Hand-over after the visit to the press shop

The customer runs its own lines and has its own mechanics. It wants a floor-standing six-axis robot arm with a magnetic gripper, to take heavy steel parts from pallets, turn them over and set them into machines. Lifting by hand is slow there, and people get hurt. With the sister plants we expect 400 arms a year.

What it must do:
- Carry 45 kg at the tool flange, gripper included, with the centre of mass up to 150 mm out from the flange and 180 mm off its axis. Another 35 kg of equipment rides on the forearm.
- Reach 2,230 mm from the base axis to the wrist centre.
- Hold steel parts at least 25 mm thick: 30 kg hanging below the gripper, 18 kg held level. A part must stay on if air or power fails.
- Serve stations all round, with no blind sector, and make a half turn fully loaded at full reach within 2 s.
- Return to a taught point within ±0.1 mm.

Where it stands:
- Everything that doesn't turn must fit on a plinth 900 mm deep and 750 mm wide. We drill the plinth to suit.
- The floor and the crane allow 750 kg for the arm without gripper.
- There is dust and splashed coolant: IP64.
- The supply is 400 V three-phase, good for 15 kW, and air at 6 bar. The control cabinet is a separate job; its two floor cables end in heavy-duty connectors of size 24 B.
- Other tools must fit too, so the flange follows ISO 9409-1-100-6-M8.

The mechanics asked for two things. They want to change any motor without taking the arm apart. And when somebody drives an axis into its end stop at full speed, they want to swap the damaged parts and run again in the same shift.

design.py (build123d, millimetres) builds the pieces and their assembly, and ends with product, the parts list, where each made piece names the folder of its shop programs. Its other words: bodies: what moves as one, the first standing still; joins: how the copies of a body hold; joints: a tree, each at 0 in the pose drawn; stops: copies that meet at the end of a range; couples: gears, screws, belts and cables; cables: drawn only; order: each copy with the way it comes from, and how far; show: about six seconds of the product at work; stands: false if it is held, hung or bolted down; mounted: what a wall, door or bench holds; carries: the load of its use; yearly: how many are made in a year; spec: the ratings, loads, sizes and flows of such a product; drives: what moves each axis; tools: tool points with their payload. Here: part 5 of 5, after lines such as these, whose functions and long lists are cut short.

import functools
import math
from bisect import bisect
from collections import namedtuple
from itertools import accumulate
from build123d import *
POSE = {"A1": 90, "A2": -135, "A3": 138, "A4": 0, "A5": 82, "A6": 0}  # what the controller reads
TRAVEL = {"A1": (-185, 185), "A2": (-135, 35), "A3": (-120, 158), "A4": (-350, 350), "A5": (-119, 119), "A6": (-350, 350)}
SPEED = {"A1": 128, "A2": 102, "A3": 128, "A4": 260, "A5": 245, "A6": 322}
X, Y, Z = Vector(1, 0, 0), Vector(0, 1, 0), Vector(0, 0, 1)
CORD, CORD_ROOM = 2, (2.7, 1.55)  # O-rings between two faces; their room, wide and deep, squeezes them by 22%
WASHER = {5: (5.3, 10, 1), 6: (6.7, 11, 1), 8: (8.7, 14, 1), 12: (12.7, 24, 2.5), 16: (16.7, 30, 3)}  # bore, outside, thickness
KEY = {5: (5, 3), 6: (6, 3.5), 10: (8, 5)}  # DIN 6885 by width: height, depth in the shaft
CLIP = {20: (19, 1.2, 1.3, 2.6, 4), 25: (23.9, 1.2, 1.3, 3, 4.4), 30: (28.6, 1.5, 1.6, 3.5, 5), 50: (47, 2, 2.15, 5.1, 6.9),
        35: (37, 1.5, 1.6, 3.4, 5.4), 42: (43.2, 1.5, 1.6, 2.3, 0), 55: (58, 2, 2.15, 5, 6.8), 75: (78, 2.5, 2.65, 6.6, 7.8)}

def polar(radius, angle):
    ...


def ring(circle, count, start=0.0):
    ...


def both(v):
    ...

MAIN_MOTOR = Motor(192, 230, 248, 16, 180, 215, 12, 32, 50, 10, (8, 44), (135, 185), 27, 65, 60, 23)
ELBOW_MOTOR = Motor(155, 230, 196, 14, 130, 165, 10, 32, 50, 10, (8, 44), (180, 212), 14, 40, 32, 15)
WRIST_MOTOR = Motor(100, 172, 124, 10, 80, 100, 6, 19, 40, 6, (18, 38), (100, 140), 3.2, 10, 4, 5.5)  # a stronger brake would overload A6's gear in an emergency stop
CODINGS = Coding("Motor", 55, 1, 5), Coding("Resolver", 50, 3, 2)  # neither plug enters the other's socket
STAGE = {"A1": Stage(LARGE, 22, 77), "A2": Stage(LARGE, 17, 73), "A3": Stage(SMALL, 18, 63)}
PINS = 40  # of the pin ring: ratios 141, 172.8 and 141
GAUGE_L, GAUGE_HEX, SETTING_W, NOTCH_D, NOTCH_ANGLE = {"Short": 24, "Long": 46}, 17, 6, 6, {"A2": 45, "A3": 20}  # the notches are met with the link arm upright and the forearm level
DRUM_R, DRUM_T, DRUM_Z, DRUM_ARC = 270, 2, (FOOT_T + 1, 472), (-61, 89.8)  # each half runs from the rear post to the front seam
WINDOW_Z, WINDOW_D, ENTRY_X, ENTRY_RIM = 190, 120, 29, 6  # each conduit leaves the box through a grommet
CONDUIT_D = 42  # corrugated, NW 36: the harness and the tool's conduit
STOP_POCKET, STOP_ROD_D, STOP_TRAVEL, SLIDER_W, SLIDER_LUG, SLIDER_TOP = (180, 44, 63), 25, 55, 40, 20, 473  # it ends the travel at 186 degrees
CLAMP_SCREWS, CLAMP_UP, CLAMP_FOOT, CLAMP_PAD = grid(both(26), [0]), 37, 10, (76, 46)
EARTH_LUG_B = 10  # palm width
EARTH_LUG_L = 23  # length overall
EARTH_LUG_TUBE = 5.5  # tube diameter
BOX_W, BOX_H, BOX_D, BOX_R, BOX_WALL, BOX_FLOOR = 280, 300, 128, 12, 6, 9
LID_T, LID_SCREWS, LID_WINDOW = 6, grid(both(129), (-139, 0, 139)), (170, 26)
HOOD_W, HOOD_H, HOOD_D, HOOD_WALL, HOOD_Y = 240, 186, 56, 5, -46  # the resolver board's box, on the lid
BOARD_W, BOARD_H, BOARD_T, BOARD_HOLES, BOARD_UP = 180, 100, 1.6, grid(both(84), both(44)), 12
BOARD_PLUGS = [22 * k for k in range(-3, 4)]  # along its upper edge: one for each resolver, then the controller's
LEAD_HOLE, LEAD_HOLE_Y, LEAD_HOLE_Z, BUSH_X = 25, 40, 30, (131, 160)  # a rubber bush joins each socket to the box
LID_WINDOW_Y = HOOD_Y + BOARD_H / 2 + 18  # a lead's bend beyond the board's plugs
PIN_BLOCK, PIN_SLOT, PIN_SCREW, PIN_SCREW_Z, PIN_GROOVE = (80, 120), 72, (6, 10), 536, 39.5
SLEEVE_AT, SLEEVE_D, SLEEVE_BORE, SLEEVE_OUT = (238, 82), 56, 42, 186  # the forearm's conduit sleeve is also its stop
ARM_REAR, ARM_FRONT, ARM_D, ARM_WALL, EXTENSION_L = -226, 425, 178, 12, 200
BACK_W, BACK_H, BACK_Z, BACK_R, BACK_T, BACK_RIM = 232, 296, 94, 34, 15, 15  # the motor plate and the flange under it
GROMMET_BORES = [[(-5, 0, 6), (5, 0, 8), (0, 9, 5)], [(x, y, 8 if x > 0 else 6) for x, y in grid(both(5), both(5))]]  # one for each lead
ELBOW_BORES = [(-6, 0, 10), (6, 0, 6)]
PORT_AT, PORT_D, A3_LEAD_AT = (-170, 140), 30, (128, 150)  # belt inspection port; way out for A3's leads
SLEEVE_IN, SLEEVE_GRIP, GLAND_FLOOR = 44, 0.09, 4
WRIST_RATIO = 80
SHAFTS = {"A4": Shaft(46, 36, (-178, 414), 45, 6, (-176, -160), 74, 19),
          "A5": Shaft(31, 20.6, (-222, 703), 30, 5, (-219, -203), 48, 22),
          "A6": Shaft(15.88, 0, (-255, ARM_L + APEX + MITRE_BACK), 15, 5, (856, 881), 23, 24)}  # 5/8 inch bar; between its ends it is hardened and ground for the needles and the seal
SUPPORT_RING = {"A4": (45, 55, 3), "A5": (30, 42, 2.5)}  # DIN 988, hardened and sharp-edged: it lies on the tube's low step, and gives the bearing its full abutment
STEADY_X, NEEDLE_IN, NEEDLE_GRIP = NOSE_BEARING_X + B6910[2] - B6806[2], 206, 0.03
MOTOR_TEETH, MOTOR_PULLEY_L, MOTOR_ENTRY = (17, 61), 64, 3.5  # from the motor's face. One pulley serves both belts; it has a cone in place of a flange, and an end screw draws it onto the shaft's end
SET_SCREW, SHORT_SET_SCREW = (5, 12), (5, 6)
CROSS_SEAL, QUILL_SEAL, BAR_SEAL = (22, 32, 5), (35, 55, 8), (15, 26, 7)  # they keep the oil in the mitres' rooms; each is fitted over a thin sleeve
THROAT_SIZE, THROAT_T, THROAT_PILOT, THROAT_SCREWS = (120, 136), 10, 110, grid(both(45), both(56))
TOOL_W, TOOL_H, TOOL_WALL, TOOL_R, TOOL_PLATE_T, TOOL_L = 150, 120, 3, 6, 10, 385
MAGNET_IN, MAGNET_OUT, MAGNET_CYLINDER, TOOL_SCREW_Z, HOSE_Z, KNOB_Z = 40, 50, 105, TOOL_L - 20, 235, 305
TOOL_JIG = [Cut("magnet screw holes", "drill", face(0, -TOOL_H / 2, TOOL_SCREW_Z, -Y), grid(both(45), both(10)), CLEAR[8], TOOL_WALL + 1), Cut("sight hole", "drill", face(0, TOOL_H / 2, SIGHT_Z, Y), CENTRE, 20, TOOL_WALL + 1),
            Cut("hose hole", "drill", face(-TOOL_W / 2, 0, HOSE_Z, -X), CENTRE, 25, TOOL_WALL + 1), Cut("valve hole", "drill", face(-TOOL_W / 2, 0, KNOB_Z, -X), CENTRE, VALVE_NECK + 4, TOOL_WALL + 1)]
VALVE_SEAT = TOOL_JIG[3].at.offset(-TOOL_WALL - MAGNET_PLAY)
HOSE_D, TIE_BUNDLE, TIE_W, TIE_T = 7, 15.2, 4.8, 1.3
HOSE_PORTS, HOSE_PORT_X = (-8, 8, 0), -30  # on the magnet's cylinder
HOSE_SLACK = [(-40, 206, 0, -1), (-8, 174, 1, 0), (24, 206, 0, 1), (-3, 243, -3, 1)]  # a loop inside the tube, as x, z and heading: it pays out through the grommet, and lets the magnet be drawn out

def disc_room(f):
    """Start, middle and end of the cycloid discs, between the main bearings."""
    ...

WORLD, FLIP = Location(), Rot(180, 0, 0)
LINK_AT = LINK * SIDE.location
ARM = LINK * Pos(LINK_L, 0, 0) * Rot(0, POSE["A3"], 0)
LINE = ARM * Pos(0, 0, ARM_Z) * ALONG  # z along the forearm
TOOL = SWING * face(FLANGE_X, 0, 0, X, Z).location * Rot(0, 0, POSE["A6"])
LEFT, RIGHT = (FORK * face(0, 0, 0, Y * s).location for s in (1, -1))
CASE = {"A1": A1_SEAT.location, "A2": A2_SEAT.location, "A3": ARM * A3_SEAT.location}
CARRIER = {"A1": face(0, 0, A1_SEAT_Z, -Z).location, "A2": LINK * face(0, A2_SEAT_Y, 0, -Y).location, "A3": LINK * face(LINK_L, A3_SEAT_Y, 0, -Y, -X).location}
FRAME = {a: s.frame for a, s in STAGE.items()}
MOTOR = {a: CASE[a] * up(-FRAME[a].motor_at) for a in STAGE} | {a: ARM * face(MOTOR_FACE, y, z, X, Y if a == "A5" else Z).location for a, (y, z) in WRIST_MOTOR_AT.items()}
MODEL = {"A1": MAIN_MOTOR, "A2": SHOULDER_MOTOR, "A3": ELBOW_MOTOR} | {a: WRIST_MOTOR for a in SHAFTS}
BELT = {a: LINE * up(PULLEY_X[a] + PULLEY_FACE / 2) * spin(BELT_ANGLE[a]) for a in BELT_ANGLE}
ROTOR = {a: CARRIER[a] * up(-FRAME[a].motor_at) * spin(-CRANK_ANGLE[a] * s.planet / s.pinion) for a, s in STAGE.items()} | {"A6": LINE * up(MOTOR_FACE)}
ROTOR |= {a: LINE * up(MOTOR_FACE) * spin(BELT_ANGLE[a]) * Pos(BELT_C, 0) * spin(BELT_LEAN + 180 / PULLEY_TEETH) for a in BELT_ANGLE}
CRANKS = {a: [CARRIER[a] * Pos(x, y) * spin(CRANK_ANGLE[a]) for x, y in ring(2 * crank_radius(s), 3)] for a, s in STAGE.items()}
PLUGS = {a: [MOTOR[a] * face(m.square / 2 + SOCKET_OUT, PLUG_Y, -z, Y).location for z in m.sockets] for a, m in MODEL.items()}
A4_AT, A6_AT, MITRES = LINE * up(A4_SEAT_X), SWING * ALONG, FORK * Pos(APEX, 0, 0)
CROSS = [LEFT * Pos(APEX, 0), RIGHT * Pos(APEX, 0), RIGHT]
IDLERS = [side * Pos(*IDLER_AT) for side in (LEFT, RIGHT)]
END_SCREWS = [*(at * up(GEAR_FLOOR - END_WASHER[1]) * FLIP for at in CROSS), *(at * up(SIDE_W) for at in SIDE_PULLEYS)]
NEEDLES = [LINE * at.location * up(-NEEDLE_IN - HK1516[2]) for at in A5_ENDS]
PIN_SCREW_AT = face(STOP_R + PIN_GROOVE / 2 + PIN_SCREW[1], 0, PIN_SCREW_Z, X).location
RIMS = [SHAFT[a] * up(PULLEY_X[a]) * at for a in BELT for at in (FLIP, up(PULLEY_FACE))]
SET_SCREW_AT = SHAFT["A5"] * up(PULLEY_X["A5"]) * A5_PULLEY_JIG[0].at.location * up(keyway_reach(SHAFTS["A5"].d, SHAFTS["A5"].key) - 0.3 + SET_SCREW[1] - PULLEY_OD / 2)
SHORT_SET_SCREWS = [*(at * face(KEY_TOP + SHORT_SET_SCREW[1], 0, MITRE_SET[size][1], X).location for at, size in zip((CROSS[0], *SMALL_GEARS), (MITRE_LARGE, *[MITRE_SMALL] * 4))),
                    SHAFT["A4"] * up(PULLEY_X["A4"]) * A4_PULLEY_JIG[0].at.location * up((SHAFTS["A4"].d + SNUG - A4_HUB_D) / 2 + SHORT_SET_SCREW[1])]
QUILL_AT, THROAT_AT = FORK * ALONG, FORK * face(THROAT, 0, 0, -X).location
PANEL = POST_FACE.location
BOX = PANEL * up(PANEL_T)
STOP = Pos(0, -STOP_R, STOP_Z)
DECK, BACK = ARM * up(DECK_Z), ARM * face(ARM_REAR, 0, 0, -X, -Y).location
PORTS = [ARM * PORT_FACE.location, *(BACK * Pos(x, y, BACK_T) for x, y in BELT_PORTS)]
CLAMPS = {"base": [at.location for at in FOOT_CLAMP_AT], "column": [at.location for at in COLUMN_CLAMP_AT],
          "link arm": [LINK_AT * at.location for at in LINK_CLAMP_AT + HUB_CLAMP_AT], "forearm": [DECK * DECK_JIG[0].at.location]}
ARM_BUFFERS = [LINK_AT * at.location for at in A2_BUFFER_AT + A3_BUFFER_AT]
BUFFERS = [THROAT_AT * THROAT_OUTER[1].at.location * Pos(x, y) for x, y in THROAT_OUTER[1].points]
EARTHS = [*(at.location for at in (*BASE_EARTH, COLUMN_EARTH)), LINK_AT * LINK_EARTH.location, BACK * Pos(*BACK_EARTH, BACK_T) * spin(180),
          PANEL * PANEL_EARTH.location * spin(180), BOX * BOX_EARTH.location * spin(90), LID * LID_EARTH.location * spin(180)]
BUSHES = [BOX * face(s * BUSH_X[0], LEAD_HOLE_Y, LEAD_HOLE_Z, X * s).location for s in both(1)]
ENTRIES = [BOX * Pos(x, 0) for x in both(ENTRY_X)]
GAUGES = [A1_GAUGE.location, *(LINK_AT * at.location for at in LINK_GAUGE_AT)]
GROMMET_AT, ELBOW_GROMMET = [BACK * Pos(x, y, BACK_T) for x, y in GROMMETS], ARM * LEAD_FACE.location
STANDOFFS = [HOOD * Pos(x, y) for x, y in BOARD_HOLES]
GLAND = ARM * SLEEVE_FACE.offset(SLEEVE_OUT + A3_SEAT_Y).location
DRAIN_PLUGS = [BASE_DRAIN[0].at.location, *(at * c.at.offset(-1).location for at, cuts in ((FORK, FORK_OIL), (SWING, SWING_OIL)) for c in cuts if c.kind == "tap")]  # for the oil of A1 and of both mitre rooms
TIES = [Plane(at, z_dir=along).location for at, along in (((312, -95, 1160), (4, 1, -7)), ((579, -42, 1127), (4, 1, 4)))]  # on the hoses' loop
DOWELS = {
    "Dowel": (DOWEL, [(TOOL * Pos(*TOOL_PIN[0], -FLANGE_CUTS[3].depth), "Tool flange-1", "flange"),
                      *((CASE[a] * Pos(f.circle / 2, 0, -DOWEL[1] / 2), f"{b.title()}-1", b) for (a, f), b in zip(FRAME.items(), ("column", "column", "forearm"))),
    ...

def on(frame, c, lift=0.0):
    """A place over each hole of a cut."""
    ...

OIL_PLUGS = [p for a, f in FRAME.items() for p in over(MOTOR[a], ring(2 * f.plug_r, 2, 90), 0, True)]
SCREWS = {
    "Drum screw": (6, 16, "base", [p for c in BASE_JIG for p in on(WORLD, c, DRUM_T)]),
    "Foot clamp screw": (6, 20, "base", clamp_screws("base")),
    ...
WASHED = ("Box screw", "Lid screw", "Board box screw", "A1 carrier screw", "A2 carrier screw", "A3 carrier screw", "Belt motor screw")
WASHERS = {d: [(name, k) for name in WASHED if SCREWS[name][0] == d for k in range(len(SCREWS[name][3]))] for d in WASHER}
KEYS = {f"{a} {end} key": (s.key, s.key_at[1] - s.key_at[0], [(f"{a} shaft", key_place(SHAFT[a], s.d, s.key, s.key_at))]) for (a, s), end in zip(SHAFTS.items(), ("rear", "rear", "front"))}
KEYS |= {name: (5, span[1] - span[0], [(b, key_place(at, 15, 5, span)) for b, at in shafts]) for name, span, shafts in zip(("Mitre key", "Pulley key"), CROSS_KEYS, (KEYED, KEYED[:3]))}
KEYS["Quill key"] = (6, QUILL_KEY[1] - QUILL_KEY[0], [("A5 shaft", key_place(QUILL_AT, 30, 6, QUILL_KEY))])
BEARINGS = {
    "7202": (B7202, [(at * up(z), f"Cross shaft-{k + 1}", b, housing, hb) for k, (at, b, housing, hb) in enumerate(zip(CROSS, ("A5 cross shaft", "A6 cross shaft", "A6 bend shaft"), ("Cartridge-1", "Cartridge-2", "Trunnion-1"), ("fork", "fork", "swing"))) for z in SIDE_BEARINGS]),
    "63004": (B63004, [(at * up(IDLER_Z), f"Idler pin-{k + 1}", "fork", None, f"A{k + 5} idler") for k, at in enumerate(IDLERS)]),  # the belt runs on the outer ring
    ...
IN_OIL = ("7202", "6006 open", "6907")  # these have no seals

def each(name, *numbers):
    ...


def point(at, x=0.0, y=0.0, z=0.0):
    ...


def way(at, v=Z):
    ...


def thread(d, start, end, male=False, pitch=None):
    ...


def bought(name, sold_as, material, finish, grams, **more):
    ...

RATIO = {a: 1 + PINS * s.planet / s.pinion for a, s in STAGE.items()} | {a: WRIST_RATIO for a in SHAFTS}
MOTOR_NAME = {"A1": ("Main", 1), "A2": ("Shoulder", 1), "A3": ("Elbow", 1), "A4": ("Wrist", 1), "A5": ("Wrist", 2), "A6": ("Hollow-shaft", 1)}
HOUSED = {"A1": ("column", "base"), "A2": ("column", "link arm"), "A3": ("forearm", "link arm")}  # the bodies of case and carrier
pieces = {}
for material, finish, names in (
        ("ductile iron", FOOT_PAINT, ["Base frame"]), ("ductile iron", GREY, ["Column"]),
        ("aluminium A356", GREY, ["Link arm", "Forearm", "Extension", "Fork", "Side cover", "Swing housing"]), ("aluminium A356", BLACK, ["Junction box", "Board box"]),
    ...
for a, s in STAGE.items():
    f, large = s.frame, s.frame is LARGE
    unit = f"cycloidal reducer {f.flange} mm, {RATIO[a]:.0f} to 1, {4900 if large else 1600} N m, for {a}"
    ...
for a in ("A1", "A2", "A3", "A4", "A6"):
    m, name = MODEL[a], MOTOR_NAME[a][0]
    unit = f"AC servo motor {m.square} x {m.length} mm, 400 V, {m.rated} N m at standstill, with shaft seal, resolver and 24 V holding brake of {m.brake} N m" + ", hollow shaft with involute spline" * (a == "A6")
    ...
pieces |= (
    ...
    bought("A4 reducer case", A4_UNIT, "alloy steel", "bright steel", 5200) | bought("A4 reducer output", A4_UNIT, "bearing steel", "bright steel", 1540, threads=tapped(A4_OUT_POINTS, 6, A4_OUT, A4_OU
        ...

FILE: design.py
    | bought("Throttle valve", "exhaust throttle valve M10 with knob", "aluminium", "black plastic", 90, threads=[thread(10, (0, 0, 0), (0, 0, -14), True)])
    | bought("Magnet gripper", "pneumatically switched magnet gripper 150 x 120, 6 bar, holds 5000 N on steel of 25 mm, stays on without air", "steel", "dark grey paint", 5500,
             threads=[*(thread(8, point(p, z=-TOOL_WALL), point(p, z=-20)) for p in on(WORLD, TOOL_JIG[0])), thread(10, point(VALVE_SEAT.location), point(VALVE_SEAT.location, z=-18))])
    | {"Washer M5": {"bought": "ISO7089 M5"}} | {name: {"bought": "ISO2338 {}x{}".format(*size)} for name, (size, _) in DOWELS.items()}
    | {name: {"bought": "ISO4026 M{}x{}".format(*size)} for name, size in (("Set screw", SET_SCREW), ("Short set screw", SHORT_SET_SCREW), ("Stop pin screw", PIN_SCREW))}
    | {name: {"bought": f"ISO4762 M{d}x{length}"} for name, (d, length, _, _) in SCREWS.items()})
for name, length in GAUGE_L.items():
    pieces |= bought(f"{name} gauge cartridge", f"zeroing gauge cartridge M10 x {length}, with sprung plunger and screw cap", "steel", "zinc steel", 20 + length // 2, threads=[thread(10, (0, 0, 0), (0, 0, 4 - length), True)])
for name, bore in (("Main motor", MAIN_MOTOR.spigot), ("Elbow motor", ELBOW_MOTOR.spigot), ("Port", PORT_D), ("Throat", THROAT_PILOT), ("Window", WINDOW_D + 2)):
    pieces |= bought(f"{name} O-ring", f"O-ring {bore} x {CORD} NBR", "rubber NBR", "black rubber", 2)
for name, size, grams in (("Cross shaft", CROSS_SEAL, 6), ("Quill", QUILL_SEAL, 22), ("A6 shaft", BAR_SEAL, 6)):
    pieces |= bought(f"{name} seal", "rotary shaft seal {} x {} x {}, type A, FKM".format(*size), "rubber FKM", "brown rubber", grams)
for d in (6, 8, 12, 16):
    bore, outside, thick = WASHER[d]
    pieces |= bought(f"Washer M{d}", f"self-centring bonded seal M{d}, {bore} x {outside} x {thick}, nitrile" + ", wide hardened ring" * (d > 8), "steel", "zinc steel", round((outside ** 2 - bore ** 2) * thick / 165, 1))
for a, size in SUPPORT_RING.items():
    pieces |= bought(f"{a} support ring", "support ring {} x {} x {}, DIN 988".format(*size), "spring steel", "bright steel", round((size[1] ** 2 - size[0] ** 2) * size[2] / 162))
for size in CLIP:
    kind = "external circlip DIN 471" if CLIP[size][0] < size else "internal circlip DIN 472" if CLIP[size][4] else "internal snap ring SB"
    pieces |= bought(f"Circlip {size}", f"{kind} {size} x {CLIP[size][1]}", "spring steel", "blackened steel", round(size ** 2 / (260 if CLIP[size][4] else 520), 1), flexible=True)
for name, (width, length, _) in KEYS.items():
    pieces |= bought(name, f"parallel key DIN 6885 A {width} x {KEY[width][0]} x {length}", "steel C45", "bright steel", round(width ** 2 * length / 135, 1))
for name, ((bore, outside, width), _) in BEARINGS.items():
    kind = "angular contact ball bearing 7202 B, matched for light preload" if name == "7202" else f"deep groove ball bearing {name}" + "-2RS" * (name not in IN_OIL)
    for side in ("inner", "outer"):
        pieces |= bought(f"Bearing {name} {side} ring", f"{kind}, {bore} x {outside} x {width}", "bearing steel", "bright steel", round((outside ** 2 - bore ** 2) * width / 470))


def motor(a, *parts):
    return [f"{MOTOR_NAME[a][0]} motor {part}-{MOTOR_NAME[a][1]}" for part in parts]


def fixed(a):
    """What of a motor stands still, with its two plugs."""
    return [*motor(a, "stator", "brake", "resolver"), *plugs(a)]


def plugs(a):
    return [f"{coding.name} plug-{a[1]}" for coding in CODINGS]


def ones(*names):
    return [f"{name}-1" for name in names]


def earth(k):
    return [f"Earth lug-{k}", f"Earth screw-{k}"]


def shaft_end(k):
    return [f"End washer-{k}", f"End screw-{k}"]


def cross_shaft(k, gear):
    return [gear, *(f"{name}-{k}" for name in ("Cross shaft", "Gear shim", "Short set screw", "Side pulley")), *shaft_end(k), *shaft_end(k + 3)]


def clamps(owner):
    """Numbered from the base outward."""
    before = sum(len(CLAMPS[b]) for b in list(CLAMPS)[:list(CLAMPS).index(owner)])
    return each("Conduit clamp", *range(before + 1, before + len(CLAMPS[owner]) + 1))


# The main reducers run in oil, and so do the ground mitre gears, at 11 m/s at the most. The splines have a paste against fretting. All four belts run dry.
# The machined joints from the motor plate to the wrist's reducers, those of the cartridges and the trunnion too, are closed with anaerobic flange sealant, which is not drawn
bodies = {
    "base": [],
    "stop slider": ones("Stop slider"),
    "column": [*ones("Column", "Cable cover", "Stop pin", "Stop pin screw", "Long gauge cartridge", "Gauge lock plate"), *earth(3), *each("Main motor O-ring", 1, 2), *fixed("A1"), *fixed("A2"), *each("Oil plug", 1, 2, 3, 4), *clamps("column")],
    "link arm": [*ones("Link arm", "Short gauge cartridge"), "Long gauge cartridge-2", *earth(4), *each("Arm buffer", *range(1, 7)), *clamps("link arm")],
    "forearm": [*ones("Forearm", "Guard tube", "Motor plate", "Stop sleeve", "Conduit gland", "Valve plate", "Valve terminal", "Pressure regulator", "Circlip 75", "Extension", "Input housing", "A4 reducer case", "Seal ring", "Shaft seal"),
                *(c for a in ("A3", *SHAFTS) for c in fixed(a)), *each("Oil plug", 5, 6), *clamps("forearm"), *each("Cable tie", 1, 2), *each("Toothed belt", 1, 2), *each("Port cover", 1, 2, 3), *each("Port O-ring", 1, 2, 3),
                *ones("Left grommet", "Right grommet", "Elbow grommet", "Elbow motor O-ring"), *earth(5)],
    "fork": [*ones("Fork", "Wear sleeve", "A4 reducer output", "Quill seal", "Circlip 55", "Circlip 42", "Throat O-ring", "Throat cover", "A5 reducer case"), *each("Drain plug", 2, 3),
             *(c for n in ("Quill shim", "Throat shim", "Cartridge", "Circlip 35", "Cross shaft seal", "Idler pin", "Circlip 20", "Side belt", "Cover gasket", "Side cover", "Stop buffer") for c in each(n, 1, 2))],
    "swing": [*ones("Swing housing", "Trunnion", "A5 reducer carrier", "A6 reducer case"), "Circlip 35-3", "Cross shaft seal-3", *each("Drain plug", 4, 5)],
    "flange": ones("Tool flange", "A6 reducer output", "Gripper plate", "Gripper tube", "Magnet gripper", "Hose grommet", "Throttle valve"),
    "A1 rotor": [*motor("A1", "rotor"), "A1 pinion-1", "Main pinion screw-1"],
    "A2 rotor": [*motor("A2", "rotor"), "A2 pinion-1", "Main pinion screw-2"],
    "A3 rotor": [*motor("A3", "rotor"), "A3 pinion-1"],
    "A4 rotor": [*motor("A4", "rotor"), "Motor pulley-1", "Pulley screw-1"],
    "A5 rotor": [*motor("A5", "rotor"), "Motor pulley-2", "Pulley screw-2"],
    "A4 shaft": [*ones("A4 shaft", "A4 pulley", "A4 support ring", "Extension shaft", "Circlip 50", "A4 hub", "A4 wave generator"), *each("Pulley flange", 1, 2), "Circlip 55-2", "Circlip 42-2", "Short set screw-6"],
    "A5 shaft": [*ones("A5 shaft", "A5 pulley", "A5 support ring", "Quill", "A6 shaft seal", "Quill mitre gear", "Circlip 30", "Set screw"), *each("Needle bearing", 1, 2), *each("Pulley flange", 3, 4)],
    "A6 shaft": ["A6 shaft-1", "Small mitre gear-4", "Short set screw-5", *motor("A6", "rotor")],
    "A5 cross shaft": cross_shaft(1, "Large mitre gear-1"),
    "A6 cross shaft": cross_shaft(2, "Small mitre gear-1"),
    "A6 bend shaft": cross_shaft(3, "Small mitre gear-2"),
    "A5 idler": [], "A6 idler": [],
    "A5 input": ["A5 reducer shaft-1", "Side pulley-4", *shaft_end(7)],
    "A6 input": ["A6 reducer shaft-1", "Small mitre gear-3", "Gear shim-4", "Short set screw-4"],
}
joins = [["Stop sleeve-1", "Forearm-1", "press"], ["Shaft seal-1", "Seal ring-1", "press"], ["Wear sleeve-1", "Fork-1", "press"],
         ["Gripper tube-1", "Gripper plate-1", "weld"],  # MAG, all round
         ["Ring buffer-1", "Stop rod-1", "press"], ["Ring buffer-2", "Stop rod-1", "press"], ["Conduit gland-1", "Stop sleeve-1", "press"],
         ["Guard tube-1", "Forearm-1", "glue"],  # retaining compound
         *([copy, "A5 shaft-1", "press"] for copy in each("Needle bearing", 1, 2)), ["Quill seal-1", "Fork-1", "press"], ["A6 shaft seal-1", "Quill-1", "press"],
         *([f"Cross shaft seal-{k}", seat, "press"] for k, seat in enumerate(("Cartridge-1", "Cartridge-2", "Trunnion-1"), 1)),
         *([f"Pulley flange-{k}", f"{a} pulley-1", "press"] for k, a in enumerate(("A4", "A4", "A5", "A5"), 1)),
         ["Lead bush-1", "Junction box-1", "press"], ["Lead bush-2", "Junction box-1", "press"],
         ["Left grommet-1", "Motor plate-1", "press"], ["Right grommet-1", "Motor plate-1", "press"], ["Elbow grommet-1", "Forearm-1", "press"],
         # Keyed, and warmed to go on their tight fit. A set screw, end screw or circlip holds each wheel along its shaft
         ["A4 pulley-1", "A4 shaft-1", "press"], ["A5 pulley-1", "A5 shaft-1", "press"], ["Quill mitre gear-1", "Quill-1", "press"], ["Small mitre gear-4", "A6 shaft-1", "press"],
         ["Large mitre gear-1", "Cross shaft-1", "press"], ["Small mitre gear-1", "Cross shaft-2", "press"], ["Small mitre gear-2", "Cross shaft-3", "press"], ["Small mitre gear-3", "A6 reducer shaft-1", "press"],
         *([f"Side pulley-{k}", shaft, "press"] for k, shaft in enumerate((*each("Cross shaft", 1, 2, 3), "A5 reducer shaft-1"), 1))]
for name, (_, places) in DOWELS.items():
    for k, (_, seat, owner) in enumerate(places, 1):
        bodies[owner].append(f"{name}-{k}")
        joins.append([f"{name}-{k}", seat, "press"])
for a, (case_body, carrier_body) in HOUSED.items():
    bodies[case_body] += [*ones(f"{a} reducer case", f"{a} reducer seal", f"{a} case O-ring"), *each(f"{a} reducer main bearing", 1, 2)]
    bodies[carrier_body] += ones(f"{a} reducer carrier", f"{a} carrier O-ring")
    bodies |= {f"{a} crank {k}": [f"{a} reducer crankshaft-{k}"] for k in (1, 2, 3)} | {f"{a} disc {k}": [f"{a} reducer cycloid disc-{k}"] for k in (1, 2)}
for name, (_, _, owner, places) in SCREWS.items():
    if owner:
        bodies[owner] += each(name, *range(1, len(places) + 1))
for d, seats in WASHERS.items():
    for k, (name, _) in enumerate(seats, 1):
        bodies[SCREWS[name][2]].append(f"Washer M{d}-{k}")
for name, (_, _, places) in KEYS.items():
    for k, (owner, _) in enumerate(places, 1):
        bodies[owner].append(f"{name}-{k}")
PUSHED_IN = {"63004": ("Idler pin",), "6006 open": ("Fork",), "6009": ("Forearm",), "6806": ("A5 shaft", "Throat cover"), "6816": ("Fork",), "6907": ("Fork",), "6910": ("Extension-",)}  # these seats have a sliding fit
for name, (_, places) in BEARINGS.items():
    for k, (_, shaft, shaft_body, housing, housing_body) in enumerate(places, 1):
        bodies[shaft_body].append(f"Bearing {name} inner ring-{k}")
        bodies[housing_body].append(f"Bearing {name} outer ring-{k}")
        joins += [[f"Bearing {name} {side} ring-{k}", seat, "press"] for side, seat in (("inner", shaft), ("outer", housing)) if seat and not seat.startswith(PUSHED_IN.get(name, ()))]


def hinge(name, parent, at, moves=None):
    """About the z of a place. A main axis has the controller's travel, counted from the pose."""
    travel = {"range": [v - POSE[name] for v in TRAVEL[name]]} if name in POSE else {}
    return {"name": name, "type": "hinge", "on": parent, "moves": moves or name, "at": point(at), "axis": way(at), **travel}


def meshes(follows, drive, ratio, *between, **more):
    return {"follows": follows, "drive": drive, "ratio": ratio, "between": list(between), **more}


def belted(follows, drive, belt, *between):
    return {"follows": follows, "drive": drive, "between": list(between), "belt": belt}


joints = [hinge("A1", "base", CARRIER["A1"], "column"), hinge("A2", "column", CASE["A2"] * FLIP, "link arm"), hinge("A3", "link arm", CASE["A3"] * FLIP, "forearm"),
          hinge("A4", "forearm", A4_AT, "fork"), hinge("A5", "fork", LEFT, "swing"), hinge("A6", "swing", TOOL, "flange"),
          {"name": "trailing stop", "type": "slide", "on": "base", "moves": "stop slider", "at": point(STOP), "axis": [1, 0, 0], "range": list(both(STOP_TRAVEL)), "holds_by": "load"},  # the stop pin pushes it
          hinge("A4 shaft", "forearm", LINE), hinge("A4 rotor", "forearm", ROTOR["A4"]),
          hinge("A5 input", "fork", LEFT), hinge("A5 idler", "fork", IDLERS[0]), hinge("A5 cross shaft", "fork", CROSS[0]), hinge("A5 shaft", "fork", QUILL_AT), hinge("A5 rotor", "forearm", ROTOR["A5"]),
          hinge("A6 input", "swing", A6_AT), hinge("A6 bend shaft", "swing", RIGHT), hinge("A6 idler", "fork", IDLERS[1]), hinge("A6 cross shaft", "fork", CROSS[1]), hinge("A6 shaft", "fork", QUILL_AT)]
# A5's train also turns with A4, and A6's with both A4 and A5; the controller adds these. Here each wheel follows one axis only
couples = [meshes("A4 shaft", "A4", -WRIST_RATIO, "A4 wave generator-1", "A4 reducer output-1", unit=True),
           belted("A4 rotor", "A4 shaft", "Toothed belt-1", "Motor pulley-1", "A4 pulley-1"),
           meshes("A5 input", "A5", -WRIST_RATIO, "A5 reducer shaft-1", "A5 reducer carrier-1", unit=True),
           belted("A5 cross shaft", "A5 input", "Side belt-1", "Side pulley-1", "Side pulley-4"), belted("A5 idler", "A5 input", "Side belt-1", "Bearing 63004 outer ring-1", "Side pulley-4"),
           meshes("A5 shaft", "A5 cross shaft", 1, "Quill mitre gear-1", "Large mitre gear-1"), belted("A5 rotor", "A5 shaft", "Toothed belt-2", "Motor pulley-2", "A5 pulley-1"),
           meshes("A6 input", "A6", -WRIST_RATIO, "A6 reducer shaft-1", "A6 reducer output-1", unit=True), meshes("A6 bend shaft", "A6 input", -1, "Small mitre gear-2", "Small mitre gear-3"),
           belted("A6 cross shaft", "A6 bend shaft", "Side belt-2", "Side pulley-2", "Side pulley-3"), belted("A6 idler", "A6 bend shaft", "Side belt-2", "Bearing 63004 outer ring-2", "Side pulley-3"),
           meshes("A6 shaft", "A6 cross shaft", -1, "Small mitre gear-4", "Small mitre gear-1")]
for a, (case_body, carrier_body) in HOUSED.items():
    sense = 1 if a == "A3" else -1  # of the carrier in its case, about the reducer's z
    joints += [hinge(f"{a} rotor", case_body, ROTOR[a]), *(hinge(f"{a} crank {k}", carrier_body, p) for k, p in enumerate(CRANKS[a], 1))]
    joints += [hinge(f"{a} disc {k}", f"{a} crank 1", CRANKS[a][0] * Pos(side * FRAME[a].throw, 0, z)) for k, side, z in zip((1, 2), (1, -1), disc_room(FRAME[a]))]
    couples += [meshes(f"{a} disc {k}", a, PINS * sense, f"{a} reducer cycloid disc-{k}", f"{a} reducer {'carrier' if a == 'A2' else 'case'}-1", unit=True) for k in (1, 2)]
    couples += [meshes(f"{a} crank 1", f"{a} disc 1", -1, f"{a} reducer crankshaft-1", f"{a} reducer cycloid disc-1", unit=True)]
    couples += [meshes(f"{a} rotor", f"{a} crank 1", -RATIO[a] / PINS, f"{a} pinion-1", f"{a} reducer crankshaft-1", planet=True)]
    couples += [meshes(f"{a} crank {k}", f"{a} rotor", -PINS / RATIO[a], f"{a} reducer crankshaft-{k}", f"{a} pinion-1", planet=True) for k in (2, 3)]

# At the joint: the motor's torque at standstill through the gearing, or what the reducer bears if that is less. A6's motor turns with A5 as well as with A4
EFFICIENCY = {a: 0.85 if a in STAGE else 0.72 for a in POSE}
BEARS = {"A1": (4900, 12250), "A2": (4900, 12250), "A3": (1600, 4000), "A4": (206, 519), "A5": (180, 450), "A6": (82, 178)}
drives = [{"joint": a, "by": motor(a, "stator", "rotor"), "speed": SPEED[a], "brake": True, **({"with": "A4"} if a in ("A5", "A6") else {}),
           **{k: min(round(t * RATIO[a] * EFFICIENCY[a]), most) for k, t, most in zip(("rated", "peak"), (MODEL[a].rated, MODEL[a].peak), BEARS[a])}} for a in POSE]


def put(copies, at, travel, v=Z):
    return {"put": [copies] if isinstance(copies, str) else copies, "from": way(at, v), "travel": travel}


def first(*copies):
    return {"put": list(copies)}


def group(name, *inner):
    return {"group": name, "steps": list(inner)}

def singly(name, places, travel, start=1):
    """One step for the copies that come from the same side."""
    sides = {}
    for k, p in enumerate(places, start):
        sides.setdefault(tuple(round(c, 3) + 0.0 for c in way(p)), (p, []))[1].append(f"{name}-{k}")
    return [put(copies, p, travel) for p, copies in sides.values()]


def drive_in(name, start=0, end=None, travel=0):
    """The screws of one name; each that has a washer brings it along."""
    d, length, _, places = SCREWS[name]
    if name not in WASHED:
        return singly(name, places[start:end], travel or length + 2, start + 1)
    sets = [group(f"{name} {k + 1}", first(f"{name}-{k + 1}"), put(f"Washer M{d}-{WASHERS[d].index((name, k)) + 1}", p, length + 2, -Z)) for k, p in enumerate(places)]
    return [*sets, put([f"@{s['group']}" for s in sets], places[0], travel or length + 2)]


def fit_dowel(name, k):
    size, places = DOWELS[name]
    return put(f"{name}-{k}", places[k - 1][0], size[1])


def fit_clamps(owner, screw_name):
    return [*(put(copy, p, 10) for copy, p in zip(clamps(owner), CLAMPS[owner])), *drive_in(screw_name)]


def fit_belt_motor(a):
    """It goes in nearer the shafts, and is drawn out into its belt."""
    return {"put": [f"@{a} motor"], "path": [way(BELT[a], -X * MOTOR_ENTRY), way(BACK, Z * (MOTOR_PULLEY_L + 12))]}


def fit_earth(k):
    return [put(f"Earth lug-{k}", EARTHS[k - 1], 5), *drive_in("Earth screw", k - 1, k)]


def fit_set_screw(k):
    return put(f"Short set screw-{k}", SHORT_SET_SCREWS[k - 1], 14)


def bearing(name, k):
    return [f"Bearing {name} inner ring-{k}", f"Bearing {name} outer ring-{k}"]


def fit_key(name, k=1):
    return put(f"{name}-{k}", KEYS[name][2][k - 1][1], 8)


def fit_plugs(a):
    return put(plugs(a), PLUGS[a][0], 14)


def reducer_group(a):
    unit = [*ones(f"{a} reducer case", f"{a} reducer carrier", f"{a} reducer seal"), *each(f"{a} reducer crankshaft", 1, 2, 3), *each(f"{a} reducer cycloid disc", 1, 2), *each(f"{a} reducer main bearing", 1, 2)]
    return group(f"{a} reducer", first(*unit), put(f"{a} case O-ring-1", CASE[a], 20, -Z), put(f"{a} carrier O-ring-1", CASE[a], 6))


def motor_group(a):
    tip = [put(f"{a} pinion-1", MOTOR[a], 50), *drive_in(*(("Elbow pinion screw",) if a == "A3" else ("Main pinion screw", int(a[1]) - 1, int(a[1]))))] if a in STAGE else []
    tip += [put("Elbow motor O-ring-1" if a == "A3" else f"Main motor O-ring-{a[1]}", MOTOR[a], 10)] if a in STAGE else []
    tip += [put(f"Motor pulley-{int(a[1]) - 3}", MOTOR[a], 40), *drive_in("Pulley screw", int(a[1]) - 4, int(a[1]) - 3)] if a in BELT else []
    return group(f"{a} motor", first(*motor(a, "stator", "rotor", "brake", "resolver")), *tip, *([] if a in BELT else [fit_plugs(a)]))


def fit_end_screw(k):
    return [put(copy, END_SCREWS[k - 1], 14) for copy in shaft_end(k)]


def cross_group(k, housing, gear, *before):
    at = CROSS[k - 1]
    return group(f"cross shaft {k}", first(housing), *before, put(bearing("7202", 2 * k), at, 30, -Z), put(bearing("7202", 2 * k - 1), at, 20, -Z), put(f"Circlip 35-{k}", at, 8, -Z), put(f"Cross shaft-{k}", at, 62),
                 put(f"Cross shaft seal-{k}", at, 25), put(f"Gear shim-{k}", at, 30, -Z), fit_key("Mitre key", k), fit_key("Pulley key", k), put(gear, at, 32, -Z), *fit_end_screw(k), fit_set_screw(k))


def pulley_group(a, k):
    return group(f"{a} pulley", first(f"{a} pulley-1"), *(put(f"Pulley flange-{n}", RIMS[n - 1], 24) for n in (k, k + 1)))


def side_drive(k, side, far):
    """Both pulleys go on with their belt; then the roller is set in, turned until the belt is taut, and locked."""
    return [group(f"side belt {k}", first(*each("Side pulley", k, far)), put(f"Side belt-{k}", side, 20)), put(f"@side belt {k}", side, 20), *fit_end_screw(k + 3), *fit_end_screw(far + 3),
            group(f"idler {k}", first(f"Idler pin-{k}"), put(bearing("63004", k), side, 27, -Z), put(f"Circlip 20-{k}", side, 10, -Z)), put(f"@idler {k}", side, 28), *drive_in("Idler screw", k - 1, k),
            put(f"Cover gasket-{k}", side, 30), put(f"Side cover-{k}", side, 30)]


order = [
    reducer_group("A1"),
    group("column", first("Column-1"), fit_dowel("Dowel", 2), put("@A1 reducer", CASE["A1"], 130), *drive_in("A1 case screw"), *fit_clamps("column", "Column clamp screw"), *fit_earth(3)),
    *drive_in("A1 carrier screw")[:-1],
    group("foot", first("Base frame-1"), put("Drain plug-1", DRAIN_PLUGS[0], 14), *fit_earth(1), *fit_clamps("base", "Foot clamp screw"),
          put("@column", WORLD, 20), drive_in("A1 carrier screw", travel=490)[-1]), first("@foot"),
    motor_group("A1"), put("@A1 motor", WORLD, 480), *drive_in("Main motor screw", 0, 4), *singly("Oil plug", OIL_PLUGS[:2], 14),
    reducer_group("A2"), fit_dowel("Dowel", 3), put("@A2 reducer", CASE["A2"], 70), *drive_in("A2 case screw"),
    motor_group("A2"), put("@A2 motor", MOTOR["A2"], 420, -Z), *drive_in("Main motor screw", 4), *singly("Oil plug", OIL_PLUGS[2:4], 14, 3),
    group("link arm", first("Link arm-1"), *singly("Arm buffer", ARM_BUFFERS, 14), put("Short gauge cartridge-1", GAUGES[1], 26), put("Long gauge cartridge-2", GAUGES[2], 50),
          *fit_clamps("link arm", "Link clamp screw"), *fit_earth(4)),
    put("@link arm", LINK_AT, 110), *drive_in("A2 carrier screw"),
    reducer_group("A3"), motor_group("A3"), motor_group("A4"), motor_group("A5"), motor_group("A6"),
    group("A4 shaft", first("A4 shaft-1"), put("A4 support ring-1", LINE, 40, -Z), put(bearing("6009", 1), LINE, 40, -Z), fit_key("A4 rear key")),
    group("A5 shaft", first("A5 shaft-1"), *singly("Needle bearing", NEEDLES, NEEDLE_IN + 20), put("A5 support ring-1", LINE, 45, -Z), put(bearing("6006", 1), LINE, 45, -Z), fit_key("A5 rear key")),
    pulley_group("A4", 1), pulley_group("A5", 3),
    # The A5 shaft's bearing is pressed into the A4 pulley while that stands on the anvil; they go into the forearm together
    group("A4 pulley with A5 shaft", first("@A4 pulley"), put("@A5 shaft", LINE, 940, -Z), put("Circlip 55-2", LINE, 40, -Z)),
    group("motor plate", first("Motor plate-1"), put(ones("Left grommet", "Right grommet"), BACK, 20), *fit_earth(5)),
    *(group(f"port cover {k}", first(f"Port cover-{k}"), put(f"Port O-ring-{k}", at, 14, -Z)) for k, at in enumerate(PORTS, 1)),
    group("forearm", first("Forearm-1"), put("Stop sleeve-1", CASE["A3"], SLEEVE_IN + 5), put("Conduit gland-1", CASE["A3"], 20), put("Elbow grommet-1", CASE["A3"], 20, -Z),
          fit_dowel("Dowel", 4), put("@A3 reducer", CASE["A3"], 30), *drive_in("A3 case screw"),
          put("@A3 motor", MOTOR["A3"], 320, -Z), *drive_in("Elbow motor screw"), *singly("Oil plug", OIL_PLUGS[4:6], 14, 5), put("Guard tube-1", LINE, 570), fit_dowel("Dowel", 5),
          put("@A4 shaft", LINE, 650, -Z), put("Circlip 75-1", LINE, 80, -Z), put("@A4 pulley with A5 shaft", LINE, 940, -Z), fit_set_screw(6),
          put("@A5 pulley", LINE, 80, -Z), {"put": ["Set screw-1"], "path": [way(SET_SCREW_AT, Z * 22), way(BACK, Z * 60)]},
          put(each("Toothed belt", 1, 2), LINE, 90, -Z), put("@motor plate", BACK, 45), *drive_in("Motor plate screw"), put("@A6 motor", BACK, 45), *drive_in("A6 motor screw"),
          *(fit_belt_motor(a) for a in BELT)),
    put("@forearm", CASE["A3"], 80, -Z), *drive_in("A3 carrier screw"), *drive_in("Belt motor screw"),
    *(put(f"@port cover {k}", at, 14) for k, at in enumerate(PORTS, 1)), *drive_in("Port screw", travel=WRIST_MOTOR.length + 10), *(fit_plugs(a) for a in BELT),
    group("extension shaft", first("Extension shaft-1"), put(bearing("6910", 1), LINE, 215), put("Circlip 50-1", LINE, 200), put(bearing("6806", 3), LINE, 36, -Z), put("Circlip 42-2", LINE, 30, -Z)),
    group("extension", first("Extension-1"), put("@extension shaft", LINE, 215, -Z)), put("@extension", LINE, 310), *drive_in("Extension screw"),
    # The wrist is built up on the arm, so that each spline finds its socket in a step of its own
    fit_dowel("Wrist dowel", 1), put("Input housing-1", LINE, 280), *drive_in("Wrist screw"), fit_dowel("Wrist dowel", 2),
    group("A4 reducer", first(*ones("A4 reducer case", "A4 reducer output", "A4 wave generator")), put("A4 hub-1", LINE, 20, -Z), *drive_in("Hub screw")), put("@A4 reducer", LINE, 300),
    group("seal ring", first("Seal ring-1"), put("Shaft seal-1", LINE, 14)), put("@seal ring", LINE, 200), *drive_in("A4 case screw"),
    group("quill", first("Quill-1"), put(bearing("6907", 1), LINE, 50, -Z), put("A6 shaft seal-1", LINE, 36, -Z)),
    group("fork", first("Fork-1"), put("Wear sleeve-1", LINE, 20, -Z), put("Quill shim-1", LINE, 75, -Z), put(bearing("6006 open", 1), LINE, 75, -Z), put("Quill shim-2", LINE, 62, -Z), put("Circlip 55-1", LINE, 60, -Z),
          put("@quill", LINE, 115, -Z), put("Quill seal-1", LINE, 36, -Z), fit_key("Quill key"), put("Quill mitre gear-1", LINE, 320), put("Circlip 30-1", LINE, 300),
          *singly("Drain plug", DRAIN_PLUGS[1:3], 15, 2)),
    put("@fork", LINE, 220), *drive_in("Fork screw"),
    group("A6 shaft", first("A6 shaft-1"), fit_key("A6 front key"), put("Small mitre gear-4", LINE, 45), fit_set_screw(5)),
    # The gear is pressed into its bearings while their inner rings stand on the anvil. The snap ring comes last, along the shaft and over the teeth
    group("throat bearings", first(*bearing("6806", 2)), put(bearing("6806", 1), THROAT_AT, 7), put("Throat shim-2", THROAT_AT, 7), put("@A6 shaft", THROAT_AT, 25)),
    group("throat cover", first("Throat cover-1"), put("Throat shim-1", THROAT_AT, 22), put("Throat O-ring-1", THROAT_AT, 10), *singly("Stop buffer", BUFFERS, 14),
          put("@throat bearings", THROAT_AT, 25), put("Circlip 42-1", THROAT_AT, 1130)),
    put("@throat cover", LINE, 1360), *drive_in("Throat screw"),
    cross_group(1, "Cartridge-1", "Large mitre gear-1"), cross_group(2, "Cartridge-2", "Small mitre gear-1"),
    # The bare trunnion stands on the anvil while its bearing is pressed on by the inner ring; they slide into the fork together
    cross_group(3, "Trunnion-1", "Small mitre gear-2", put(bearing("6816", 1), RIGHT, 28, -Z)),
    put("@cross shaft 1", LEFT, 65), put("@cross shaft 2", RIGHT, 70), *drive_in("Cartridge screw"),
    group("A6 reducer", first(*ones("A6 reducer case", "A6 reducer output", "A6 reducer shaft")), put("Gear shim-4", A6_AT, 30, -Z), fit_key("Mitre key", 4), put("Small mitre gear-3", A6_AT, 32, -Z), fit_set_screw(4)),
    group("swing", first("Swing housing-1"), put("@A6 reducer", A6_AT, 120), *drive_in("A6 case screw"), put("Tool flange-1", TOOL, 8), *drive_in("Flange screw"), fit_dowel("Dowel", 1), *singly("Drain plug", DRAIN_PLUGS[3:], 15, 4)),
    put("@swing", A6_AT, 140), put(ones("A5 reducer case", "A5 reducer carrier", "A5 reducer shaft"), LEFT, 45), *drive_in("A5 case screw"), *drive_in("A5 carrier screw"),
    put("@cross shaft 3", RIGHT, 70), *drive_in("Trunnion screw"), *side_drive(1, LEFT, 4), *side_drive(2, RIGHT, 3), *drive_in("Side cover screw"), *drive_in("Nose screw"),
    put("Valve plate-1", DECK, 45), *drive_in("Valve plate screw"), put(ones("Valve terminal", "Pressure regulator"), DECK, 10), *drive_in("Valve screw"), *fit_clamps("forearm", "Valve plate clamp screw"),
    put("Cable cover-1", WORLD, 95, -X), *drive_in("Cable cover screw"),
    put("Drum half-1", WORLD, 250, Vector(*polar(1, sum(DRUM_ARC) / 2))), put("Drum half-2", WORLD, 250, Vector(*polar(1, 180 - sum(DRUM_ARC) / 2))), *drive_in("Drum screw"),
    put("Stop pin-1", WORLD, 130, -Z), put("Stop pin screw-1", PIN_SCREW_AT, 12), put("Long gauge cartridge-1", GAUGES[0], 50), put("Gauge lock plate-1", GAUGES[0], 22), *drive_in("Lock plate screw"), *fit_earth(2),
    group("stop", first("Stop housing-1"), put(each("Ring buffer", 1, 2), WORLD, 62), put("Stop slider-1", WORLD, 65), put("Stop rod-1", WORLD, 240, X), *(put(f"Circlip 25-{k}", WORLD, 6, X * s) for k, s in enumerate(both(1), 1))),
    group("panel", first("Connector panel-1"), put(each("Conduit grommet", 1, 2), PANEL, 10), *fit_earth(6)),
    group("box", first("Junction box-1"), put("Window O-ring-1", PANEL, 5, -Z), put("Lid O-ring-1", PANEL, 5), *fit_earth(7)),
    put("@panel", PANEL, 20), put("@box", PANEL, 20), *drive_in("Box screw"), *(put(ones(f"{n} socket housing", f"{n} socket insert"), PANEL, 130) for n in ("Motor", "Data")), *drive_in("Socket screw"),
    *(put(f"Lead bush-{k}", p, 32, -Z) for k, p in enumerate(BUSHES, 1)), group("lid", first("Box lid-1"), *fit_earth(8)), put("@lid", PANEL, 12), *drive_in("Lid screw"),
    *singly("Standoff", STANDOFFS, 8), put("Resolver board-1", PANEL, 10), *drive_in("Board screw"),
    group("board box", first("Board box-1"), put("Board box O-ring-1", PANEL, 5, -Z)), put("@board box", PANEL, 25), *drive_in("Board box screw"),
    fit_dowel("Stop dowel", 1), fit_dowel("Stop dowel", 2), put("@stop", PANEL, 210), *drive_in("Stop screw"), put("Stop guard-1", PANEL, 80, Vector(0, *polar(1, 85))), *drive_in("Guard screw"),
    group("gripper", first("Gripper plate-1"), put("Gripper tube-1", TOOL, 10), put("Hose grommet-1", TOOL, 10, -X)),
    put("@gripper", TOOL, 15), *drive_in("Gripper screw"), put("Magnet gripper-1", TOOL, MAGNET_CYLINDER + 5), *drive_in("Magnet screw"), put("Throttle valve-1", TOOL, 22, -X),
    {"put": each("Cable tie", 1, 2), "in_place": "tied"},
]


def lay(d, finish, *legs):
    """A cable through legs of (body, place, points in that place). A point of six numbers also gives the direction there."""
    spots = [(owner, at, p) for owner, at, *points in legs for p in points]
    places = [Vector(point(at, *p[:3])) for _, at, p in spots]
    chords = [(b - a).normalized() for a, b in zip(places, places[1:])]
    heading = [Vector(way(at, Vector(p[3:]))) if p[3:] else chords[max(k - 1, 0)] + chords[min(k, len(chords) - 1)] for k, (_, at, p) in enumerate(spots)]
    return {"d": d, "finish": finish, "through": [[s[0], point(Pos(p)), way(WORLD, h.normalized())] for s, p, h in zip(spots, places, heading)]}


def to_plug(a, k, owner):
    return owner, PLUGS[a][k], (0, 0, CODINGS[k].length, 0, 0, -1)


def to_lug(k, owner):
    return owner, EARTHS[k - 1], (EARTH_LUG_L - EARTH_LUG_B / 2, 0, EARTH_LUG_TUBE / 2, -1, 0, 0)


def through_clamp(owner, k, sense=1):
    return owner, CLAMPS[owner][k], *((x * sense, 0, CLAMP_UP, sense, 0, 0) for x in both(15))


def from_clamp(owner, k):
    return owner, CLAMPS[owner][k], (16, 0, CLAMP_UP, 1, 0, 0)


def over_board(k, sense=1):
    """From one of the board's plugs, through the lid."""
    top, turn_r = BOX_D + LID_T + BOARD_UP + BOARD_T + 5, LID_WINDOW_Y - HOOD_Y - BOARD_H / 2 + 2
    return "base", BOX, *[(BOARD_PLUGS[k], LID_WINDOW_Y - turn_r, top, 0, sense, 0), (BOARD_PLUGS[k], LID_WINDOW_Y, top - turn_r, 0, 0, -sense)][::sense]


def through_tie(k, hose):
    return "forearm", TIES[k], *((*ring(TIE_BUNDLE - HOSE_D, 3)[hose], z, 0, 0, 1) for z in both(TIE_W / 2))


def to_magnet(hose):
    y = HOSE_PORTS[hose]
    return "flange", TOOL, *((x, y, z, u, 0, w) for x, z, u, w in HOSE_SLACK), (HOSE_PORT_X, y, TOOL_L - MAGNET_CYLINDER, 0, 0, 1)


def through_plate(side, k):
    x, y, _ = GROMMET_BORES[side][k]
    return "forearm", GROMMET_AT[side], *((x, y, z, 0, 0, 1) for z in (-BACK_T - 11, 5))


def through_elbow(k):
    return "forearm", ELBOW_GROMMET, *((ELBOW_BORES[k][0], 0, z, 0, 0, 1) for z in (-ARM_WALL - 3, 4))


def into_conduit(k, x=0.0, y=0.0):
    return "base", ENTRIES[k], (x, y, 0, 0, 0, -1)


BLACK_PLASTIC, POWER, SIGNAL, EARTH, AIR = "black plastic", "black rubber", "dark grey rubber", "green plastic", "light grey plastic"
FROM_SLEEVE = "forearm", ARM, (SLEEVE_AT[0], -76, SLEEVE_AT[1], 0, 1, 0)
MOTOR_EARTH = "base", BOX, (-120, LEAD_HOLE_Y, LEAD_HOLE_Z, 4, -1, 0)
# The tool's conduit has its own loop in the drum, runs round the column's far side, and up outside the link arm
TOOL_RUN = [into_conduit(1), ("base", WORLD, (50, -216, 188)), through_clamp("base", 1), ("base", WORLD, (217, -38, 151), (213, 87, 135), (178, 167, 211)),
            ("column", WORLD, (156, 137, 386), (168, -123, 431), (8, -221, 336), (-121, -178, 357), (-186, 10, 440), (-247, 63, 506), (-256, 119, 534)), through_clamp("column", 2, -1), through_clamp("column", 3, -1),
            ("column", WORLD, (9, 304, 538), (178, 300, 546), (340, 222, 550), (396, 130, 557)), through_clamp("column", 4, -1), ("column", WORLD, (411, -145, 526), (375, -306, 528)),
            ("link arm", LINK_AT, (-94, 142, 399), (112, 14, 351)), through_clamp("link arm", 0), through_clamp("link arm", 1), ("link arm", LINK_AT, (829, 64, 337)),
            ("forearm", ARM, (-170, -307, -18), (-294, -233, 81), (-280, -125, 237)), through_clamp("forearm", 0)]
A1_BRANCH, A2_BRANCH = ("column", WORLD, (-228, -24, 485, 0, 1, 4)), ("column", WORLD, (165, 25, 697, 1, 4, 1))
# Motor socket, 40 A contacts, through the motor bundle and the harness to each motor's power plug (30 A continuous). The harness holds six screened motor leads, six screened resolver leads and the earth, in a bore of 36:
#   A1 and A2: a 40 A servo drive each, 600 V link, 14 A rated and 34 A peak, 4 x 2.5 mm2. A3: 32 A drive, 8 A and 22 A, 4 x 1.5 mm2.
#   A4, A5 and A6: an 8 A drive each, 2.2 A and 7 A, 4 x 0.75 mm2. The fourth core of each lead is its motor's protective earth.
#   24 V brake rail from the cabinet's two brake outputs, in the same leads: 1.1 A for A1 and A2, 0.8 A for A3, 0.5 A for each wrist motor.
#   A 6 mm2 earth core bonds panel, junction box, lid, base, column, link arm and forearm, each at a screw of its own. The screw on the foot takes the bonding lead from the cabinet. The board box holds 24 V only.
# Data socket, through the data lead to the resolver board: 24 V 0.5 A, fused on the board, and the RS-485 link to the controller.
#   The board makes 5 V and has a plug for each axis. It excites the resolver, and reads it and the winding sensor, through four twisted pairs and the motor's resolver plug.
# Data socket, through the tool's conduit: air at 6 bar to the regulator, and 24 V 1 A from the cabinet's outputs to the five valves. Three hoses switch the magnet and blow off; without power, the magnet's valve springs back and sends air to the holding side.
# The stop buttons are on the pendant and the cabinet: their two channels take the power off all six drives and off the brake rail, so that the brakes close.
# The corrugated conduits bend to 100 where they move and to 75 where they lie still, which is six diameters for the thickest lead in them.
# Where leads enter or leave a conduit there is a shrink boot or a Y-piece, and the hoses have push-in fittings; these are not drawn
cables = [
    # Motor bundle, from its socket to the harness; here the leads are without their sheaths
    lay(20, POWER, ("base", BOX, (-200, 40, 34, 8, 0, -1), (-160, 40, 30, 1, 0, 0), (-130, 40, 30, 1, 0, 0), (-65, 17, 31)), ("base", ENTRIES[0], (-7, 0, 3, 2, -1, -4))),
    # Data lead, from its socket to the board
    lay(6, SIGNAL, ("base", BOX, (200, 45, 41, -1, 0, 0), (165, 45, 33.5, -1, 0, 0), (125, 45, 33.5, -1, 0, 0), (80, 34, 62)), over_board(6, -1)),
    # Resolver leads, from the board to the harness
    *(lay(6, SIGNAL, over_board(k), into_conduit(0, *polar(14, 120 - 36 * k))) for k in range(6)),
    # Harness: a rolling loop in the drum, round the column, up inside the link arm and into the forearm. Each loop has a clamp at both ends.
    # It rises to the column's slot close to the pedestal, and so passes the post and the drum's edge as A1 turns
    lay(CONDUIT_D, BLACK_PLASTIC, into_conduit(0), ("base", WORLD, (-50, -216, 188)), through_clamp("base", 0, -1),
        ("base", WORLD, (-230, 6, 160), (-182, 143, 92), (-79, 194, 56), (91, 196, 91), (138, 202, 208)),
        ("column", WORLD, (57, 203, 318), (-183, 102, 274), (-205, -11, 352), (-230, -30, 496), (-250, -91, 539)), through_clamp("column", 0), ("column", WORLD, (-107, -261, 535)), through_clamp("column", 1),
        ("column", WORLD, (146, -284, 542), (277, -301, 588)), ("link arm", LINK_AT, (-98, 96, 294), (-33, 22, 277)), through_clamp("link arm", 2),
        ("link arm", LINK_AT, (159, 0, 262), (284, 0, 242), (576, 0, 229), (702, 0, 252)), through_clamp("link arm", 3), ("link arm", LINK_AT, (885, -21, 289)),
        ("forearm", ARM, (8, -353, 110), (100, -392, 143), (201, -351, 126)), ("forearm", GLAND, (0, 0, 24, 0, 0, -1), (0, 0, GLAND_FLOOR, 0, 0, -1))),
    # Its nine last leads, through the stop sleeve
    lay(28, POWER, ("forearm", GLAND, (0, 0, GLAND_FLOOR, 0, 0, -1)), FROM_SLEEVE),
    # A2's branch, through the column's side
    lay(22, BLACK_PLASTIC, ("column", WORLD, (95, -275, 535, 1, 0, 0), (153, -267, 561), (175, -228, 625), (142, -125, 668, 0, 1, 0), (150, -42, 680)), A2_BRANCH),
    # A1's power and brake, then its resolver
    lay(12, POWER, A1_BRANCH, ("column", WORLD, (-211, 18, 583), (-181, 43, 615), (-128, 75, 650), (-113, 82, 714)), to_plug("A1", 0, "column")),
    lay(6, SIGNAL, A1_BRANCH, ("column", WORLD, (-222, 37, 568), (-184, 66, 606), (-125, 88, 654), (-107, 90, 756)), to_plug("A1", 1, "column")),
    # A2's
    lay(12, POWER, A2_BRANCH, ("column", WORLD, (192, 59, 713), (226, 68, 743)), to_plug("A2", 0, "column")),
    lay(6, SIGNAL, A2_BRANCH, ("column", WORLD, (203, 89, 715), (227, 112, 741)), to_plug("A2", 1, "column")),
    # A3's; in the forearm all leads pass outside the guard tube
    lay(10, POWER, FROM_SLEEVE, ("forearm", ARM, (203, -3, 79), (140, 25, 120)), through_elbow(0), ("forearm", ARM, (116, 118, 137), (105, 128, 104)), to_plug("A3", 0, "forearm")),
    lay(6, SIGNAL, FROM_SLEEVE, ("forearm", ARM, (213, -12, 92), (156, 32, 128)), through_elbow(1), ("forearm", ARM, (120, 133, 128), (100, 141, 79)), to_plug("A3", 1, "forearm")),
    # A4's turn up right at their plugs, and so stay clear of the link arm, which sweeps past them
    lay(8, POWER, FROM_SLEEVE, ("forearm", ARM, (218, -36, 103), (138, -45, 167), (0, -73, 188)), through_plate(1, 1),
        ("forearm", ARM, (-287, -93, 183), (-331, -121, 147), (-341, -131, 102, 0, 0, -1)), to_plug("A4", 0, "forearm")),
    lay(6, SIGNAL, FROM_SLEEVE, ("forearm", ARM, (211, -37, 99), (139, -38, 161), (0, -62, 187)), through_plate(1, 0),
        ("forearm", ARM, (-293, -81, 186), (-364, -110, 157), (-381, -126, 102, 0, 0, -1)), to_plug("A4", 1, "forearm")),
    # A6's
    lay(8, POWER, FROM_SLEEVE, ("forearm", ARM, (208, -35, 131), (143, -51, 182), (-1, -69, 195)), through_plate(1, 3), ("forearm", ARM, (-290, -84, 207), (-324, -73, 212)), to_plug("A6", 0, "forearm")),
    lay(6, SIGNAL, FROM_SLEEVE, ("forearm", ARM, (214, -37, 115), (143, -41, 175), (0, -63, 199)), through_plate(1, 2), ("forearm", ARM, (-289, -76, 201), (-359, -77, 210)), to_plug("A6", 1, "forearm")),
    # A5's
    lay(8, POWER, FROM_SLEEVE, ("forearm", ARM, (227, -2, 94), (171, 43, 153), (1, 53, 195)), through_plate(0, 1), ("forearm", ARM, (-306, 89, 172), (-337, 121, 105)), to_plug("A5", 0, "forearm")),
    lay(6, SIGNAL, FROM_SLEEVE, ("forearm", ARM, (230, -2, 101), (177, 52, 158), (-4, 58, 190)), through_plate(0, 0), ("forearm", ARM, (-318, 97, 175), (-372, 125, 105)), to_plug("A5", 1, "forearm")),
    # Earth, from the motor bundle to panel, box and lid; the lid's lead has slack for opening it
    lay(5, EARTH, MOTOR_EARTH, ("base", BOX, (-70, -10, 40), (-48, -36, 20)), to_lug(6, "base")),
    lay(5, EARTH, MOTOR_EARTH, ("base", BOX, (-80, 0, 32), (-54, -50, 24)), to_lug(7, "base")),
    lay(5, EARTH, MOTOR_EARTH, ("base", BOX, (-85, 0, 50), (-100, -70, 60), (-80, -95, 100), (-50, -74, 122)), to_lug(8, "base")),
    # Earth, from the harness's clamped lengths to base, column, link arm and forearm
    lay(5, EARTH, ("base", ENTRIES[0], (0, 0, -8, 1, -1, -4)), ("base", WORLD, (-11, -221, 150), (6, -205, 71), (36, -202, 43)), to_lug(1, "base")),
    lay(5, EARTH, from_clamp("column", 1), ("column", WORLD, (84, -258, 513)), to_lug(3, "column")),
    lay(5, EARTH, from_clamp("link arm", 2), ("link arm", LINK_AT, (107, -16, 259), (95, -40, 241), (45, -45, 241)), to_lug(4, "link arm")),
    lay(5, EARTH, FROM_SLEEVE, ("forearm", ARM, (234, 3, 103), (173, 52, 172), (-4, 54, 203)), through_plate(0, 2), ("forearm", ARM, (-276, 97, 206), (-271, 129, 181), (-255, 119, 155)), to_lug(5, "forearm")),
    # The tool's conduit; in it run the air line to the regulator, and the valves' lead, which passes behind that
    lay(CONDUIT_D, BLACK_PLASTIC, *TOOL_RUN),
    lay(10, AIR, ("base", BOX, (207, 32, 42, -3, 0, -2), (165, 36, 28, -1, 0, 0), (125, 36, 28, -1, 0, 0), (67, 23, 43), (39, 9, 32)), *TOOL_RUN, ("forearm", DECK, (-60, -82, 43, 1, 0, 0))),
    lay(6, SIGNAL, ("base", BOX, (208, 51, 43, -3, 0, -2), (165, 45, 26.5, -1, 0, 0), (125, 45, 26.5, -1, 0, 0), (70, 36, 41), (36, 13, 33)), *TOOL_RUN,
        ("forearm", DECK, (-93, -75, 43), (-59, -52, 43), (-10, -47, 43), (46, -56, 43, 1, 0, 0))),
    # Air from the regulator to the valves
    lay(10, AIR, ("forearm", DECK, (-4, -82, 43, 1, 0, 0), (46, -82, 43, 1, 0, 0))),
    # Three hoses hang in a loop to the gripper; two ties bundle them, and hang free with them
    lay(HOSE_D, AIR, ("forearm", DECK, (160, -94, 16, 1, 0, 0), (270, -91, 8), (419, -108, -44)),
        ("forearm", WORLD, (250, -123, 1470), (267, -118, 1310)), through_tie(0, 0), ("forearm", WORLD, (440, -80, 1048)), through_tie(1, 0),
        ("flange", TOOL, (-194, -25, 108), (-163, -21, -19), (-118, -9, -32), (-90, -4, 11), (-119, -7, 195), (-80, -4.5, 232.4, 1, 0, 0), (-70, -4.5, 232.4, 1, 0, 0)), to_magnet(0)),
    lay(HOSE_D, AIR, ("forearm", DECK, (160, -78, 16, 1, 0, 0), (270, -82, 9), (419, -100, -36)),
        ("forearm", WORLD, (258, -115, 1470), (275, -110, 1310)), through_tie(0, 1), ("forearm", WORLD, (440, -72, 1075)), through_tie(1, 1),
        ("flange", TOOL, (-186, -17, 109), (-159, -13, -19), (-117, -1, -33), (-90, 4, 11), (-119, 2, 195), (-80, 4.5, 232.4, 1, 0, 0), (-70, 4.5, 232.4, 1, 0, 0)), to_magnet(1)),
    lay(HOSE_D, AIR, ("forearm", DECK, (160, -62, 16, 1, 0, 0), (270, -73, 9), (420, -92, -28)),
        ("forearm", WORLD, (266, -107, 1470), (282, -102, 1310)), through_tie(0, 2), ("forearm", WORLD, (440, -64, 1101)), through_tie(1, 2),
        ("flange", TOOL, (-178, -10, 109), (-156, -5, -19), (-117, 7, -33), (-90, 13, 12), (-120, 7, 195), (-80, 0, 240.1, 1, 0, 0), (-70, 0, 240.1, 1, 0, 0)), to_magnet(2)),
]

product = {
    "name": "Six-axis industrial arm, 45 kg, 2230 mm",
    "yearly": 400,
    "pieces": pieces, "bodies": bodies, "joins": joins, "joints": joints, "couples": couples, "drives": drives, "order": order, "cables": cables,
    "stops": [{"joint": "trailing stop", "at": s * STOP_TRAVEL, "between": ["Stop slider-1", f"Ring buffer-{k}"]} for k, s in enumerate(both(1), 1)],
    "carries": [{"on": ["Tool flange-1"], "newtons": 450}, {"on": ["Valve plate-1"], "newtons": 350}],  # the payload, and the extra load allowed on the forearm
    # Load diagram: 45 kg, tool included, with its centre up to 150 out from the flange and 180 off its axis. The magnet gripper is 435 long: with it a part may weigh 33 kg hanging down,
    # and 20 kg when it is held level or turned over, if it is no thicker than 50; the weight of the gripper's stops comes off both. The controller lowers the accelerations to suit the load, so that the wrist's torques and tilting moments stay within its reducers' ratings.
    # On steel of 25 mm the magnet holds 33 kg against 1170 N of sliding; an emergency stop of A1 at full reach asks 770 N. Thinner parts are held less well, and get a lower speed.
    "tools": [{"on": "Tool flange-1", "at": point(TOOL), "payload_kg": 45}],
    "stands": False, "mounted": ["Base frame-1"],
    "show": [{"move": {"A2": 75, "A3": -38, "A5": -32}, "seconds": 1.2}, {"move": {"A2": 100, "A3": -50, "A5": -45, "A6": 90}, "seconds": 0.6},
             {"move": {"A1": -70, "A2": 45, "A3": -70, "A5": -20}, "seconds": 1.2}, {"move": {"A1": -190, "A2": 70, "A3": -90, "A4": 120, "A5": -130, "A6": -120}, "seconds": 1.4},
             {"move": {a: 0 for a in POSE}, "seconds": 1.8}],
    "spec": {"grams": 671000 + 11000,  # the arm, and the gripper, which is an estimate
             "volts": 400, "watts": 15000,  # of the six motors together; the air runs in hoses and bought units only
             "ip": 64, "mates": [["Tool flange-1", "PCD 100"]]},
}
